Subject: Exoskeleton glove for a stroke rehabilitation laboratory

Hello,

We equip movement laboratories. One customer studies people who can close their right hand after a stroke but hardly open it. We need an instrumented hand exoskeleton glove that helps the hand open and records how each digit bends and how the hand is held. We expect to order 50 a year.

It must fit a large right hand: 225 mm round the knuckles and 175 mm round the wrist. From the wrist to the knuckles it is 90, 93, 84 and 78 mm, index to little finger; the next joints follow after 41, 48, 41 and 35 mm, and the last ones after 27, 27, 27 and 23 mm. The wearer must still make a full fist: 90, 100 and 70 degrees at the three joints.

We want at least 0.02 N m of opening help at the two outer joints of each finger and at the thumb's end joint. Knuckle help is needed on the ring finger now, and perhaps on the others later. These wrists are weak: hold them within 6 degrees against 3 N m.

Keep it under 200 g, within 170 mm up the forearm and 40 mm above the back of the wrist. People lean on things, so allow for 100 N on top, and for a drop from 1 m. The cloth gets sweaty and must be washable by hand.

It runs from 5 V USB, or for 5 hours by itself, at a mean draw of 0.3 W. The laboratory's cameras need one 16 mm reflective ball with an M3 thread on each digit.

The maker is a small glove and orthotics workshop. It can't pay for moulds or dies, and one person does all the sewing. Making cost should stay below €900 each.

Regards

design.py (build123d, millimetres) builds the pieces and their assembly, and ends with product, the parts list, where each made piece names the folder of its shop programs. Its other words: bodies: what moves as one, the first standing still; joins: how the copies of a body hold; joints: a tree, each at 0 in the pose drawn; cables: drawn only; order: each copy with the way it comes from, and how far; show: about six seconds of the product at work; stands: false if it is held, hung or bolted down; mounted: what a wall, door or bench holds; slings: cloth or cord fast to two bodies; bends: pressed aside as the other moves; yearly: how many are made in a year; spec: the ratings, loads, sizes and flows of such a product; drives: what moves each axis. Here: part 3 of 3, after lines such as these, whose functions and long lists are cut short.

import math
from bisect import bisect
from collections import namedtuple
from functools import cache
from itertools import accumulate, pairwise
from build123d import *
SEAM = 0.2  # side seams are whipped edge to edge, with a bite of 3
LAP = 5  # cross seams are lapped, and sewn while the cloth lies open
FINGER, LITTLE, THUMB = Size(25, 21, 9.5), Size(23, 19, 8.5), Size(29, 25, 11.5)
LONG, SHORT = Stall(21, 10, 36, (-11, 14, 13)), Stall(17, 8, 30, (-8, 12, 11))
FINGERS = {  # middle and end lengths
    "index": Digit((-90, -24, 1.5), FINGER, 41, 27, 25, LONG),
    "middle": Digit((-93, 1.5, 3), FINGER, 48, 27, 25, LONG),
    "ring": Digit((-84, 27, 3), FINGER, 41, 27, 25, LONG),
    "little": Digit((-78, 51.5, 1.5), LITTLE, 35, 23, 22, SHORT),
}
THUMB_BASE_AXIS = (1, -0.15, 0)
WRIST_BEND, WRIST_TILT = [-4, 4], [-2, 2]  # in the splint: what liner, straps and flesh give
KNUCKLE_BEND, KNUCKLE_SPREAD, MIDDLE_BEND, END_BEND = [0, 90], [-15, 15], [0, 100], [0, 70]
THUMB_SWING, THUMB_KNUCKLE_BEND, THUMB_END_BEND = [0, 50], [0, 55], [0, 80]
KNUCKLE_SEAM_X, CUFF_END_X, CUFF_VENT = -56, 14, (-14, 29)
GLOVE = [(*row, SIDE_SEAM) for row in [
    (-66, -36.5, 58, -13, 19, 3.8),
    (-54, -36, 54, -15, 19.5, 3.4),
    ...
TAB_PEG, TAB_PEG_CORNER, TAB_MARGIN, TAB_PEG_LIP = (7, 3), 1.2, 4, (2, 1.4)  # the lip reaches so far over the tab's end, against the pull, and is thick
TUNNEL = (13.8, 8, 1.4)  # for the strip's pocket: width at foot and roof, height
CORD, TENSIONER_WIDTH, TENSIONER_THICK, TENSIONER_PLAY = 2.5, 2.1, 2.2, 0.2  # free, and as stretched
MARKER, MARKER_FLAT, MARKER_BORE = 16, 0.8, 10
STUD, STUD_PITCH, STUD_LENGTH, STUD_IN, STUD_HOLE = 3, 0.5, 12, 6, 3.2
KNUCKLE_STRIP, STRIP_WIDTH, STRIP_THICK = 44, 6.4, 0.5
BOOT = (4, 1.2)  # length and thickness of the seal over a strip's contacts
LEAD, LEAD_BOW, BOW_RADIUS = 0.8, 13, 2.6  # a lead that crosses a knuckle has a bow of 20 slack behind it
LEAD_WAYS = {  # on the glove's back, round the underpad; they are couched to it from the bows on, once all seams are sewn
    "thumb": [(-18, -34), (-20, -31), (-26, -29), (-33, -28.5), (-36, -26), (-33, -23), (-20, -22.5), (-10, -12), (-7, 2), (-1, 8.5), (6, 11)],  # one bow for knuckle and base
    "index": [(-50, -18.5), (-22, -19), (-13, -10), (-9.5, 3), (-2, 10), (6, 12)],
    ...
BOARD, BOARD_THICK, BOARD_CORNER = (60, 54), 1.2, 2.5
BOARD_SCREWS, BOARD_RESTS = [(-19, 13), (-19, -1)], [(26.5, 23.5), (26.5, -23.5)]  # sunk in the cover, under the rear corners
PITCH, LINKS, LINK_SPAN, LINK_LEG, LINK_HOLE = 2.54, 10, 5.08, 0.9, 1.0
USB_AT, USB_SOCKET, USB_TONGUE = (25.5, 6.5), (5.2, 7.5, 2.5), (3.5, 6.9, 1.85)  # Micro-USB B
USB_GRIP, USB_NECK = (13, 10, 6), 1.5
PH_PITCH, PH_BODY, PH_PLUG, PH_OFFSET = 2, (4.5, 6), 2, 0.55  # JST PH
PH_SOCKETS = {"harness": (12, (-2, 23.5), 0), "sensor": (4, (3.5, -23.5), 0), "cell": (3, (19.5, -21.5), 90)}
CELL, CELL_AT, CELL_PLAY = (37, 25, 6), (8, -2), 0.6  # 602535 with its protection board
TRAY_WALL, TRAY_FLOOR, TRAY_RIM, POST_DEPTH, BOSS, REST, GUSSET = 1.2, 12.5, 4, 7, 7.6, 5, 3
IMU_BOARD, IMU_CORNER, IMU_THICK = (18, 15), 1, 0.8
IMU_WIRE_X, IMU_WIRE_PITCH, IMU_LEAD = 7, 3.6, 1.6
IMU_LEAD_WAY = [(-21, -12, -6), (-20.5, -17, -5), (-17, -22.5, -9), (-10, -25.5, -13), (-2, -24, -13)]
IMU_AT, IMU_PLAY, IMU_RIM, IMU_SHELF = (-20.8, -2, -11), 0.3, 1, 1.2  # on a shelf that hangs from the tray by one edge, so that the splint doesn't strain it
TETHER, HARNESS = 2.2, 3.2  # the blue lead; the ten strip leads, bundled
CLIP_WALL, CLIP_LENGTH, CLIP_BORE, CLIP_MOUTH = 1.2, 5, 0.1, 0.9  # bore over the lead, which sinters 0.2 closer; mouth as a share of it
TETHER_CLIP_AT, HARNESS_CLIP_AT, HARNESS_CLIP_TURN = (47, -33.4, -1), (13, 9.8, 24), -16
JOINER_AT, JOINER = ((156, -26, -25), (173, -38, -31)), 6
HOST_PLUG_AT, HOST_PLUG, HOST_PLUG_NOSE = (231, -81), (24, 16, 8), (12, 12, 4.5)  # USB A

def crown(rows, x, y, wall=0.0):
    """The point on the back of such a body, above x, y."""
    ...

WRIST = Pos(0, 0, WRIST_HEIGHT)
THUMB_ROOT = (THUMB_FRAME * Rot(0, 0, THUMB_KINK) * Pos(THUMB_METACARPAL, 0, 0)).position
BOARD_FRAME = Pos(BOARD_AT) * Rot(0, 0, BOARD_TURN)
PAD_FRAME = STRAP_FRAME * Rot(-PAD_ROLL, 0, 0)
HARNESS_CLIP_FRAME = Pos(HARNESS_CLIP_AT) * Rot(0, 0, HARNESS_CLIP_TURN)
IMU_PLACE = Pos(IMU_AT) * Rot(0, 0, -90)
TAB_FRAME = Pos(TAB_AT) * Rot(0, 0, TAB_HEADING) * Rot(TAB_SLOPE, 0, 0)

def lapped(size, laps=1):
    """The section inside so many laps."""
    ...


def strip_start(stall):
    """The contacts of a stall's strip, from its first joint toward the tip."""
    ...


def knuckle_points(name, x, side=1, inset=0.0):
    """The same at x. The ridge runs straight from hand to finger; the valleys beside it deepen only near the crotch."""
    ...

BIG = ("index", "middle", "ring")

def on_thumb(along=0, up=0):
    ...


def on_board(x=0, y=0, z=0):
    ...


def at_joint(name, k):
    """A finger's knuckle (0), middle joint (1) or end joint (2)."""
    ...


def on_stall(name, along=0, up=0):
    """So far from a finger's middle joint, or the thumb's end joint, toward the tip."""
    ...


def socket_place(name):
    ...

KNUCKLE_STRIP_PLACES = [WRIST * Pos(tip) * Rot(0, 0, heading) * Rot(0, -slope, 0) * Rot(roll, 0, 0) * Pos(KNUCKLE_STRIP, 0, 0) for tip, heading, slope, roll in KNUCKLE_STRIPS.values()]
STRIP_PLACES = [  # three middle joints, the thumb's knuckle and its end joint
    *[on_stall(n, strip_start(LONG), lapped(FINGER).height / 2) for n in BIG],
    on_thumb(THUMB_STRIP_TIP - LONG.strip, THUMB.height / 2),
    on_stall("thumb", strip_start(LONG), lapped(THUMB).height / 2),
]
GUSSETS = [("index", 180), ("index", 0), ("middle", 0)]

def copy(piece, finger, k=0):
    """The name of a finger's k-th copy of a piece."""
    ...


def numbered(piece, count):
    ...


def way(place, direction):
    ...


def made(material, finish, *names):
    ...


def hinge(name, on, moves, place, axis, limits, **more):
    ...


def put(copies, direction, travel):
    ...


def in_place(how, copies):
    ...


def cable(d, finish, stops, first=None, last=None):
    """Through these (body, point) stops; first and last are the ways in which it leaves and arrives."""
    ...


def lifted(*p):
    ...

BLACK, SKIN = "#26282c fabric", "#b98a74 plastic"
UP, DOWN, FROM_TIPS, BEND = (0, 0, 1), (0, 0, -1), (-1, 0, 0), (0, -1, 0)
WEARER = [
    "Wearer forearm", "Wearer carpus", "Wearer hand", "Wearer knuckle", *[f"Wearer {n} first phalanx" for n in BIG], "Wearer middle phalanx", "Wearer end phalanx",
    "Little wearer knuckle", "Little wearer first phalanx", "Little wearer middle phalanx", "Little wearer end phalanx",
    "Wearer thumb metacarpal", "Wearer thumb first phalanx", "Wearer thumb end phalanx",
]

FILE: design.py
# Free bores. A ring pulls 2 to 4 N on a straight finger, and about 10 N at twice its length in a fist.
# The pull is set by a smaller or larger ring, or by a hook further back. The knuckle ring fits all four rows; only the ring finger wears one.
TENSIONERS = {"Middle joint tensioner": 18, "End joint tensioner": 17, "Little middle joint tensioner": 16, "Little end joint tensioner": 15, "Thumb tensioner": 17, "Knuckle tensioner": 21}
STRIPS = {"Knuckle bend strip": KNUCKLE_STRIP, "Bend strip": LONG.strip, "Little bend strip": SHORT.strip}
pieces = {
    **{name: {"bought": "wearer's right forearm and hand", "prop": True, "material": "silicone", "finish": SKIN} for name in WEARER},
    **made("fabric", BLACK, "Glove back", "Glove side", *[f"{n.title()} knuckle back" for n in FINGERS], "Middle joint sleeve", "End joint sleeve", "Fingertip panel",
           "Little middle joint sleeve", "Little end joint sleeve", "Little fingertip panel", "Thumb base sleeve", "Thumb knuckle back", "Thumb joint sleeve", "Thumb tip panel",
           "Knuckle strip pocket", "Strip pocket", "Little strip pocket", "Hook patch", "Liner patch", "Hand strap", "Palm strap", "Pad facing", "Forearm strap"),
    **made("leather", "#2b2c2f leather", "Glove palm", *[f"{n.title()} knuckle palm" for n in FINGERS], "Thumb knuckle palm"),
    **made("silicone", "#34383b rubber", "Grip band", "Little grip band", "Thumb grip band"),
    **made("fabric", "#3b3a42 fabric", "Thumb web"),
    **made("fabric", "#3a404e fabric", "Strap tail", "Pad binding"),
    **made("fabric", "#303a54 fabric", "Index tab"),
    **made("fabric", "#232f7a fabric", "Side gusset"),
    **made("foam", "#202124 foam", "Underpad", "Knuckle pad", "Forearm pad"),
    **made("felt", "#202124 felt", "Splint liner"),
    **made("PA12", "#3c414a plastic", "Back shell"),
    **made("PA12", "#2b2d33 plastic", "Chip cover", "Tab eye", "Root saddle", "Finger saddle", "Tip saddle", "Little root saddle", "Little finger saddle", "Little tip saddle", "Thumb root saddle", "Thumb saddle"),
    **made("acetal (POM)", "white plastic", "Marker base"),
    **made("FR4", "#127a52 plastic", "Main board", "Inertial board"),
    **{name: {"bought": f"tensioner ring {bore} x {CORD}, high-tear silicone, 50 Shore A, 600% at break", "material": "silicone", "finish": "#34383b rubber"} for name, bore in TENSIONERS.items()},
    **{name: {"bought": f"resistive bend sensor {length} x {STRIP_WIDTH}, 10 to 40 kOhm, laminated, with sealed leads", "material": "fabric", "finish": BLACK} for name, length in STRIPS.items()},
    "Marker": {"bought": "reflective marker ball 16, M3", "material": "PS", "finish": "#aeb2b8 plastic", "grams": 1.3,
               "threads": [{"male": False, "d": STUD, "pitch": STUD_PITCH, "from": [0, 0, 0], "to": [0, 0, MARKER_BORE]}]},
    "Marker stud": {"bought": f"ISO4026 M{STUD}x{STUD_LENGTH}"},
    "Board screw": {"bought": "ISO7045 M2.5x8", "material": "stainless steel 316", "finish": "blackened steel"},  # A4, non-magnetic, as it stands over the compass; fitted with thread lock
    "Insert": {"bought": "INSERT M2.5x4"},
    "Link bank": {"bought": "ten insulated shorting links, 5.08 span at 2.54 pitch", "material": "PA6", "finish": "#e6cf2a plastic", "grams": 1.2},
    # The cell's skin is a pouch of laminated aluminium foil
    "Cell": {"bought": "lithium polymer cell 602535, 3.7 V 0.5 Ah, with protection board and 10k thermistor", "material": "aluminium 3003-H14", "finish": "aluminium", "grams": 10},
    "Cable tie": {"bought": "releasable cable tie 3.6 x 200", "material": "PA6", "finish": "#cfd6d4 plastic", "flexible": True},
    "USB socket": {"bought": "Micro-USB B socket, Molex 105017", "material": "stainless steel 304", "finish": "stainless steel", "grams": 0.25},
    "USB plug": {"bought": "Micro-USB B plug, moulded on the tether", "material": "PVC", "finish": "#6fd3ee plastic", "grams": 1.5},
    "Host plug": {"bought": "USB A plug, moulded on the tether", "material": "PVC", "finish": "#6fd3ee plastic", "grams": 6},
    **{f"{name.title()} socket": {"bought": f"JST B{ways}B-PH-K socket, 2 A", "material": "PA6", "finish": "#e8e2d0 plastic"} for name, (ways, _, _) in PH_SOCKETS.items()},
    **{f"{name.title()} plug": {"bought": f"JST PHR-{ways} plug, 2 A", "material": "PA6", "finish": "white plastic"} for name, (ways, _, _) in PH_SOCKETS.items()},
}

marker_parts = lambda k: [f"Marker base-{k}", f"Marker stud-{k}", f"Marker-{k}"]
SOCKETS = ("USB", "Harness", "Sensor", "Cell")
THUMB_TIPS, THUMB_PANELS = numbered("Thumb tip panel", 2), ["Thumb knuckle back-1", "Thumb knuckle palm-1"]
HOOK_AND_LOOP = "sew"

# What spans a joint folds or stretches with it. Strips don't stretch: each is fast at its boot, and slides in its pocket
slings = [
    ["Thumb web-1", "hand", "thumb first phalanx"],
    *[[cloth, "thumb metacarpal", "thumb first phalanx"] for cloth in (*THUMB_PANELS, "Bend strip-4", "Strip pocket-4")],
    *[[cloth, "thumb first phalanx", "thumb end phalanx"] for cloth in ("Thumb joint sleeve-1", "Bend strip-5", "Strip pocket-5", "Thumb tensioner-1")],
]
bodies = {
    "forearm": ["Wearer forearm-1"],
    "carpus": ["Wearer carpus-1", *[cloth for cloth, _, _ in slings]],
    "hand": ["Wearer hand-1", "Glove back-1", "Glove palm-1", "Glove side-1", "Back shell-1", "Splint liner-1", "Liner patch-1", "Underpad-1", "Hook patch-1", "Knuckle pad-1", "Tab eye-1", "Index tab-1", "Palm strap-1", "Hand strap-1",
             "Main board-1", "Inertial board-1", "Chip cover-1", "Cell-1", "Cable tie-1", *[c for piece in ("Link bank", "Board screw", "Insert") for c in numbered(piece, 2)],
             *[f"{name} {part}-1" for name in SOCKETS for part in ("socket", "plug")]],
    "thumb metacarpal": ["Wearer thumb metacarpal-1", "Thumb base sleeve-1"],
    "thumb first phalanx": ["Wearer thumb first phalanx-1", "Thumb grip band-1", "Thumb root saddle-1"],
    "thumb end phalanx": ["Wearer thumb end phalanx-1", *THUMB_TIPS, "Thumb saddle-1", *marker_parts(5)],
}
slings += [["Forearm strap-1", "forearm", "hand"], ["Thumb base sleeve-1", "hand", "thumb metacarpal"], ["Knuckle tensioner-1", "hand", "ring first phalanx"]]
# The hinges are the wearer's own joints, which the wearer's muscles move and hold; ligaments end the digits' ranges, and the splint the wrist's
joints = [
    hinge("wrist tilt", "forearm", "carpus", WRIST, UP, WRIST_TILT),
    hinge("wrist bend", "carpus", "hand", WRIST, BEND, WRIST_BEND),
    hinge("thumb base", "hand", "thumb metacarpal", WRIST * Pos(THUMB_ROOT), Vector(THUMB_BASE_AXIS).normalized(), THUMB_SWING),
    hinge("thumb knuckle", "thumb metacarpal", "thumb first phalanx", on_thumb(), BEND, THUMB_KNUCKLE_BEND),
    hinge("thumb end", "thumb first phalanx", "thumb end phalanx", on_stall("thumb"), BEND, THUMB_END_BEND),
]
joins = [
    *[[a + "-1", b + "-1", "sew"] for a, b in [
        ("Glove back", "Glove palm"), *[("Glove side", other) for other in ("Glove back", "Glove palm", "Ring knuckle back", "Ring knuckle palm", "Little knuckle back", "Little knuckle palm")],
        ("Tab eye", "Palm strap"), ("Index tab", "Palm strap"), ("Pad facing", "Pad binding"), ("Pad facing", "Forearm strap"), ("Underpad", "Glove back"), ("Knuckle pad", "Glove back"),
        ("Thumb base sleeve", "Glove back"), ("Thumb base sleeve", "Glove palm"), ("Thumb base sleeve", "Thumb knuckle back"), ("Thumb base sleeve", "Thumb knuckle palm"),
        ("Thumb web", "Glove back"), ("Thumb web", "Thumb knuckle back"), ("Thumb knuckle back", "Thumb root saddle"), ("Thumb tip panel", "Thumb saddle")]],
    *[["Thumb joint sleeve-1", other, "sew"] for other in (*THUMB_PANELS, *THUMB_TIPS, "Thumb grip band-1", "Thumb root saddle-1", "Thumb saddle-1", "Strip pocket-5", "Bend strip-5")],
    *[[a, b, "sew"] for a, b in [THUMB_PANELS, THUMB_TIPS, ("Strip pocket-4", THUMB_PANELS[0]), ("Strip pocket-4", "Thumb base sleeve-1"), ("Bend strip-4", "Thumb base sleeve-1"),
                                 *[(f"Bend strip-{k}", f"Strip pocket-{k}") for k in (4, 5)]]],
    ["Forearm strap-1", "Strap tail-1", "sew"],  # at one end; the other is hook and loop, which sets the strap's length
    ["Forearm strap-1", "Back shell-1", "sew"],  # by a lace, which is undone for washing
    ["Hand strap-1", "Back shell-1", HOOK_AND_LOOP],  # its end closes round the bar
    ["Back shell-1", "Knuckle pad-1", "rests"],  # the straps press it there
    ["Forearm pad-1", "Wearer forearm-1", "rests"],  # the strap presses it onto the arm
    ["Hook patch-1", "Underpad-1", HOOK_AND_LOOP], ["Liner patch-1", "Splint liner-1", HOOK_AND_LOOP], ["Palm strap-1", "Hand strap-1", HOOK_AND_LOOP],
    ["Thumb grip band-1", "Wearer thumb first phalanx-1", "clamp"], [THUMB_TIPS[1], "Wearer thumb end phalanx-1", "clamp"],  # the grip of silicone and elastic cloth
    *[[a + "-1", b + "-1", "glue"] for a, b in [
        ("Hook patch", "Back shell"), ("Liner patch", "Back shell"), ("Inertial board", "Back shell"), ("Forearm pad", "Pad facing")]],
    ["Marker stud-5", "Thumb saddle-1", "glue"],
    ["Cell-1", "Back shell-1", "glue"],  # a pull-tab tape, so that the cell can be changed
    ["Cable tie-1", "Main board-1", "tie"],  # closed by its ratchet
    *[[insert, "Back shell-1", "press"] for insert in numbered("Insert", len(BOARD_SCREWS))],  # pressed in hot, so that nylon flows into the knurl
    *[[part, "Main board-1", "solder"] for part in (*numbered("Link bank", 2), *[f"{name} socket-1" for name in SOCKETS])],
    *[[f"{name} plug-1", f"{name} socket-1", "press"] for name in SOCKETS],  # held by contact springs and detents, and pulled by hand
]
stall_steps, panel_steps, fitting_steps = [], [], []
for k, n in enumerate(FINGERS, 1):
    first, second, third = (f"{n} {part} phalanx" for part in ("first", "middle", "end"))
    back, palm, tube, end_tube = f"{n.title()} knuckle back-1", f"{n.title()} knuckle palm-1", copy("Middle joint sleeve", n), copy("End joint sleeve", n)
    bands, tips = ([copy(piece, n, side) for side in (0, 1)] for piece in ("Grip band", "Fingertip panel"))
    saddles = [copy(f"{kind} saddle", n) for kind in ("Root", "Finger", "Tip")]
    gussets = {f"Side gusset-{g}": turn for g, (finger, turn) in enumerate(GUSSETS, 1) if finger == n}
    strips, pockets = ([f"Knuckle {piece.lower()}-{k}", copy(piece, n)] for piece in ("Bend strip", "Strip pocket"))
    over_knuckle = [back, palm, strips[0], pockets[0]]
    over_middle = [tube, strips[1], pockets[1], copy("Middle joint tensioner", n), *gussets]
    over_end = [end_tube, copy("End joint tensioner", n)]
    bodies |= {
        f"{n} knuckle": [copy("Wearer knuckle", n), *over_knuckle, *over_middle, *["Knuckle tensioner-1"] * (n == "ring")],
        first: [f"Wearer {n} first phalanx-1" if n in BIG else "Little wearer first phalanx-1", bands[0], saddles[0]],
        second: [copy("Wearer middle phalanx", n), bands[1], saddles[1], *marker_parts(k), *over_end],
        third: [copy("Wearer end phalanx", n), *tips, saddles[2]],
    }
    joints += [
        hinge(f"{n} knuckle", "hand", f"{n} knuckle", at_joint(n, 0), BEND, KNUCKLE_BEND),
        # Neighbours spread together; one finger alone has its whole range when the others are bent
        hinge(f"{n} spread", f"{n} knuckle", first, at_joint(n, 0), UP, KNUCKLE_SPREAD, after={f"{other} knuckle": KNUCKLE_BEND[1] for other in FINGERS if other != n}),
        hinge(f"{n} middle joint", first, second, at_joint(n, 1), BEND, MIDDLE_BEND),
        hinge(f"{n} end joint", second, third, at_joint(n, 2), BEND, END_BEND),
    ]
    slings += [[cloth, *ends] for cloths, ends in ((over_knuckle, ("hand", first)), (over_middle, (first, second)), (over_end, (second, third))) for cloth in cloths]
    joins += [[a, b, "sew"] for a, b in [
        *[("Glove back-1", back), ("Glove palm-1", palm)] * (n in BIG), (back, palm), tips, (back, saddles[0]), (tips[0], saddles[2]), (back, pockets[0]),
        *[(tube, other) for other in (back, palm, *bands, end_tube, *gussets, pockets[1], *saddles[:2])],
        *[(end_tube, other) for other in (bands[1], *tips, *saddles[1:])],
        *zip(strips, (back, tube)), *zip(strips, pockets)]]  # one tack round the boot, which is snipped to change a strip
    joins += [[f"Marker stud-{k}", saddles[1], "glue"]]
    joins += [[cloth, bodies[on][0], "clamp"] for cloth, on in ((bands[0], first), (bands[1], second), (tips[1], third))]  # the grip of silicone and elastic cloth
    # Pocket, bands, gussets and tips are sewn on while the sleeves lie open; the side seam is closed last
    stall_steps += [
        {"group": f"{n} tip", "steps": [{"put": [tips[0]]}, put(tips[1], DOWN, 20)]},
        {"group": f"{n} stall", "steps": [
            {"put": [tube]}, put(pockets[1], UP, 20), *[put(b, FROM_TIPS, 50) for b in bands], *[put(g, way(Rot(0, 0, turn), (0, 1, 0)), 15) for g, turn in gussets.items()],
            put(end_tube, FROM_TIPS, 20), put(f"@{n} tip", FROM_TIPS, 20), put(strips[1], (1, 0, 0), 50)]},
        put(f"@{n} stall", FROM_TIPS, 90),
    ]
    panel_steps += [put(back, UP, 40), put(palm, DOWN, 40)]
    fitting_steps += [put(pockets[0], UP, 20), put(strips[0], way(KNUCKLE_STRIP_PLACES[k - 1], (1, 0, 0)), KNUCKLE_STRIP), put(saddles, UP, 20)]

THUMB_OUT, THUMB_IN, THUMB_UP, THUMB_DOWN = (way(on_thumb(), direction) for direction in (FROM_TIPS, (1, 0, 0), UP, DOWN))
OFF_PEG = [way(TAB_FRAME, move) for move in ((0, TAB_PEG_LIP[0] + SEAM, 0), (0, 0, 15))]
order = [
    {"put": [c for members in bodies.values() for c in members if c.rpartition("-")[0] in WEARER]},
    put("Glove back-1", UP, 50), put("Glove palm-1", DOWN, 50), put("Glove side-1", (0, 1, 0), 40), *stall_steps, *panel_steps, *fitting_steps,
    put(["Underpad-1", "Knuckle pad-1"], UP, 20),
    in_place("wound", "Thumb base sleeve-1"),  # wrapped once round and sewn shut
    {"group": "thumb tip", "steps": [{"put": [THUMB_TIPS[0]]}, put(THUMB_TIPS[1], THUMB_DOWN, 20)]},
    {"group": "thumb stall", "steps": [
        {"put": ["Thumb joint sleeve-1"]}, put("Strip pocket-5", THUMB_UP, 20), put("Thumb grip band-1", THUMB_IN, 20), put("@thumb tip", THUMB_OUT, 20), put("Bend strip-5", THUMB_IN, 50)]},
    put("@thumb stall", THUMB_OUT, 70),
    {"group": "thumb back", "steps": [{"put": [THUMB_PANELS[0]]}, put("Strip pocket-4", THUMB_UP, 20), put("Bend strip-4", THUMB_IN, 50)]},
    put("@thumb back", THUMB_UP, 40), put(THUMB_PANELS[1], THUMB_DOWN, 40), put("Thumb web-1", THUMB_UP, 40), put(["Thumb root saddle-1", "Thumb saddle-1"], THUMB_UP, 20),
    # Pad, strap and hook tape are sewn together and laced to the shell on the bench, and strapped on the arm with it
    {"group": "pad", "steps": [{"put": ["Forearm pad-1"]}, *[put(layer, way(PAD_FRAME, UP), 30) for layer in ("Pad facing-1", "Pad binding-1")]]},
    put("@pad", way(PAD_FRAME, UP), 50),
    {"group": "board", "steps": [{"put": ["Main board-1"]}, put([*numbered("Link bank", 2), "USB socket-1"], UP, 15), put([f"{name.title()} socket-1" for name in PH_SOCKETS], DOWN, 15)]},
    {"group": "splint", "steps": [
        {"put": ["Back shell-1"]}, put("Hook patch-1", DOWN, 20), put("Liner patch-1", (0, 0.6, -0.8), 30), put("Splint liner-1", (0, 0.6, -0.8), 30),
        put(numbered("Insert", len(BOARD_SCREWS)), UP, 15), {"put": ["Inertial board-1"], "path": [[0, 0, IMU_RIM], way(BOARD_FRAME, (-25, 0, 0))]},
        put("Cell-1", UP, 25), put("@board", UP, 30), put("Chip cover-1", UP, 15), put(numbered("Board screw", len(BOARD_SCREWS)), UP, 15),
        *[{"put": [f"{name.title()} plug-1"], "path": [[0, 0, -PH_BODY[1]], way(BOARD_FRAME, (0, math.copysign(25, y), 0))]} for name, (_, (_, y), _) in PH_SOCKETS.items()],
        in_place("tied", "Cable tie-1")]},
    put("@splint", (0, -0.6, 0.8), 90),
    # The straps are laid round arm and hand; eye, palm strap and tab are sewn together on the bench, and hooked on as one
    in_place("wound", "Forearm strap-1"), in_place("wound", "Strap tail-1"), in_place("wound", "Hand strap-1"),
    {"put": ["Tab eye-1"], "path": OFF_PEG}, in_place("wound", "Palm strap-1"), {"put": ["Index tab-1"], "path": OFF_PEG},
    # The rings are endless: they are stretched open over the heads of posts and hook
    in_place("opened", [copy("End joint tensioner", n) for n in FINGERS] + ["Knuckle tensioner-1"]),
    in_place("opened", [copy("Middle joint tensioner", n) for n in FINGERS] + ["Thumb tensioner-1"]),
    *[put(numbered(part, 4), UP, 25) for part in ("Marker stud", "Marker base", "Marker")], *[put(f"{part}-5", THUMB_UP, 25) for part in ("Marker stud", "Marker base", "Marker")],
    put("USB plug-1", way(BOARD_FRAME, (1, 0, 0)), 8), put("Host plug-1", UP, 20),
]

def on_back(x, y, layer=0):
    """Where a lead lies on the glove's back, or on so many other leads."""
    if x > KNUCKLE_SEAM_X:
        return "hand", lifted(crown(GLOVE, x, y, -LEAD * (layer + 0.6)))
    row = [p for n in FINGERS for p in knuckle_points(n, x)[::-1]]
    a, b = next((a, b) for a, b in zip(row, row[1:]) if a.Y <= y < b.Y)
    return "hand", lifted(a + (b - a) * ((y - a.Y) / (b.Y - a.Y)) + (0, 0, LEAD * (layer + 0.7)))


def strip_lead(name, outer, lane):
    """From a strip's boot over the glove's back, under the shell and through the harness clip to its pin of the plug."""
    thumb, side = name == "thumb", 1 if name in ("thumb", "index") else -1
    boot, length = (STRIP_PLACES[len(BIG)], LONG.strip) if thumb else (KNUCKLE_STRIP_PLACES[list(FINGERS).index(name)], KNUCKLE_STRIP)
    at = lambda x, y, z=0: (boot * Pos(x, side * y, z)).position
    under, beside = "thumb metacarpal" if thumb else "hand", TUNNEL[0] / 2 + LEAD / 2
    if outer:  # over the end of the knuckle's pocket, along its side, and through a bow of slack
        stops = [(f"{name} first phalanx", p) for p in (on_stall(name, strip_start(FINGERS[name].stall if name in FINGERS else LONG), lapped(FINGERS[name].size if name in FINGERS else THUMB).height / 2 + BOOT[1]).position,
                                                        at(-length, 0, BOOT[1] + LEAD / 2), at(LAP - length, 2, BOOT[1] + LEAD / 2), at(2 * LAP - length, beside, LEAD))]
        bow = [(1 + k * BOW_RADIUS, beside - across) for k, across in ((0, 0), (1, BOW_RADIUS), (1, LEAD_BOW - BOW_RADIUS), (2, LEAD_BOW), (3, LEAD_BOW - BOW_RADIUS), (3, BOW_RADIUS), (4, 0))]
        stops += [(under, at(-BOOT[0], beside, LEAD))] if thumb else [on_back(*at(-length / 3, beside).to_tuple()[:2]), *[on_back(*at(*p).to_tuple()[:2], 1) for p in bow]]
    else:
        stops = [(under, at(x, 0, z)) for x, z in ((0, BOOT[1] / 2), (BOW_RADIUS, BOOT[1]))]
    stops += [on_back(x, y, outer) if thumb else on_back(x, y + side * LEAD * outer) for x, y in LEAD_WAYS[name]]
    bundled = WRIST * HARNESS_CLIP_FRAME * Rot(40 * lane, 0, 0) * Pos(0, 0, (HARNESS - LEAD) / 2 * (lane < LINKS - 1))
    pin = (socket_place("harness") * Pos((lane - (LINKS - 1) / 2) * PH_PITCH, 0, -PH_BODY[1] - PH_PLUG)).position
    stops += [("hand", p) for p in (*[(bundled * Pos(end * CLIP_LENGTH / 2, 0, 0)).position for end in (-1, 0, 1)], pin - (0, 0, BOW_RADIUS), pin)]
    return cable(LEAD, "black rubber", stops, last=UP)


def plug_end(name):
    return "hand", (socket_place(name) * Pos(0, 0, -PH_BODY[1] - PH_PLUG)).position


def cell_lead(pin, finish):
    """From the cell's long side, out of the tray, up to its pin of the plug."""
    x, y = PH_SOCKETS["cell"][1]
    end, low = (socket_place("cell") * Pos(pin * PH_PITCH, 0, -PH_BODY[1] - PH_PLUG)).position, 1.5 - TRAY_FLOOR
    stops = [on_board(x + 1.5 * pin * LEAD, CELL_AT[1] - CELL[1] / 2, low).position, on_board(x + 1.5 * pin * LEAD, y + 3.5, low).position, end]
    return cable(LEAD, finish, [("hand", stop) for stop in stops], last=UP)


def on_forearm(*points):
    return [("forearm", lifted(p)) for p in points]


def on_shell(*points):
    return [("hand", lifted(p)) for p in points]


# Rails and signals:
#   5 V, 0.5 A      from the host's USB port through the four-wire tether, the blue lead and a resettable fuse; it charges the cell with 0.2 A
#   3.7 V, 0.5 Ah   the cell, with its protection and thermistor, on three leads; it takes over when the tether is out
#   3.3 V, 0.35 A   regulator behind the power switch: radio controller, multiplexer, bend strips, inertial sensor
#   bend strips 1 to 10: a wire pair each to the harness plug, then link banks, 10k dividers and multiplexer inputs 0 to 9
#   inertial sensor: four-wire lead to the sensor plug, I2C; pin for pin, 1 to 4: 3.3 V, ground, SDA, SCL
# A strip's pair is drawn as one cord; its 3.3 V wire is spliced with the others, under sealing heat-shrink, to pins 1 and 12 of the plug
# Glove and splint are put on as one; the harness plug is drawn only to wash the glove, by hand and with the plug kept dry
cables = [
    *[strip_lead(name, outer, 2 * k + (not outer)) for k, name in enumerate(LEAD_WAYS) for outer in (True, False)],
    cable(IMU_LEAD, "#30343a rubber", [("hand", (on_board() * IMU_PLACE * Pos(IMU_WIRE_X, 0, IMU_THICK)).position),
                                       *[("hand", on_board(*p).position) for p in IMU_LEAD_WAY], plug_end("sensor")], last=UP),
    *[cell_lead(k, finish) for k, finish in ((-1, "#c0281e rubber"), (0, "white rubber"), (1, "black rubber"))],  # plus, thermistor, minus
    cable(TETHER, "#8fd6ee rubber", [("hand", on_board(USB_AT[0] + USB_SOCKET[0] + USB_NECK + USB_GRIP[0], USB_AT[1] - 3, BOARD_THICK + USB_SOCKET[2] / 2).position),
                                     *on_shell((72, -7, 46), (66, -13, 42), (60, -20, 35), (55, -29, 22), *[Vector(TETHER_CLIP_AT) + (0, 0, z) for z in (9, 4, -4, -9)]),
                                     *on_forearm((52, -24, -23), (72, -8, -29), (110, -8, -30), (140, -16, -26), JOINER_AT[0])], first=way(BOARD_FRAME, (1, 0, 0))),
    cable(JOINER, "#8fb8dc rubber", on_forearm(*JOINER_AT)),
    *[cable(1.3, finish, [*on_forearm(Vector(JOINER_AT[1]) + (k - 1.5) * Vector(0.7, 1, 0), *bows), ("forearm", Vector(*HOST_PLUG_AT, HOST_PLUG[2] / 2) + (0, 1.4 * (k - 1.5), 0))], last=(1, 0, 0))
      for k, (finish, bows) in enumerate([
          ("#b0544a rubber", [(186, -53, -50), (202, -74, -85), (213, -88, -111)]), ("#e4d8cc rubber", [(181, -53, -50), (196, -73, -85), (212, -80, -110)]),
          ("#a03028 rubber", [(184, -50, -50), (198, -70, -85), (214, -78, -108)]), ("#4a302c rubber", [(187, -48, -50), (206, -63, -85), (219, -76, -108)])])],
]


def grasp(knuckle, middle, end, thumb, **more):
    pose = {f"{n} {joint}": angle for n in FINGERS for joint, angle in (("knuckle", knuckle), ("middle joint", middle), ("end joint", end))}
    return {**pose, **dict(zip(("thumb base", "thumb knuckle", "thumb end"), thumb)), **{name.replace("_", " "): angle for name, angle in more.items()}}


SPREAD = {"index spread": 13, "middle spread": 3, "ring spread": -5, "little spread": -14}
WORN_GRAMS = 140
product = {
    "name": "Instrumented hand exoskeleton glove",
    "yearly": 50,
    "pieces": pieces,
    "bodies": bodies,
    "joins": joins,
    "joints": joints,
    "slings": slings,
    "bends": [["Glove palm-1", "Wearer thumb metacarpal-1"], ["Strap tail-1", "Back shell-1"], ["Ring knuckle back-1", "Little root saddle-1"]],
    "drives": [],
    "cables": cables,
    "order": order,
    "show": [
        {"move": SPREAD, "seconds": 0.6},
        {"move": dict.fromkeys(SPREAD, 0), "seconds": 0.4},
        {"move": grasp(55, 75, 45, (25, 10, 20), wrist_bend=WRIST_BEND[0]), "seconds": 1.2},
        {"move": grasp(0, 0, 0, (0, 0, 0), wrist_bend=0), "seconds": 0.9},
        {"move": grasp(40, 45, 20, (45, 20, 25), wrist_bend=WRIST_BEND[1], wrist_tilt=WRIST_TILT[0]), "seconds": 1.1},
        {"move": grasp(0, 0, 0, (0, 0, 0), wrist_bend=0, wrist_tilt=0), "seconds": 0.9},
        {"move": grasp(0, 60, 40, (0, 30, 45)), "seconds": 0.7},
        {"move": grasp(0, 0, 0, (0, 0, 0)), "seconds": 0.6},
    ],
    "stands": False,
    "mounted": ["Wearer forearm-1"],
    "spec": {"grams": WORN_GRAMS, "volts": 5, "watts": 0.3, "run_hours": 5, "use": "held", "drop_mm": 1000, "loads": [  # a hand leaning on board and shell; a tensioner at full stretch
        {"on": "Main board-1", "newtons": 100, "way": DOWN}, {"on": "Back shell-1", "newtons": 100, "way": DOWN}, {"on": copy("Finger saddle", "ring"), "newtons": 10, "way": (1, 0, 0)}]},
}
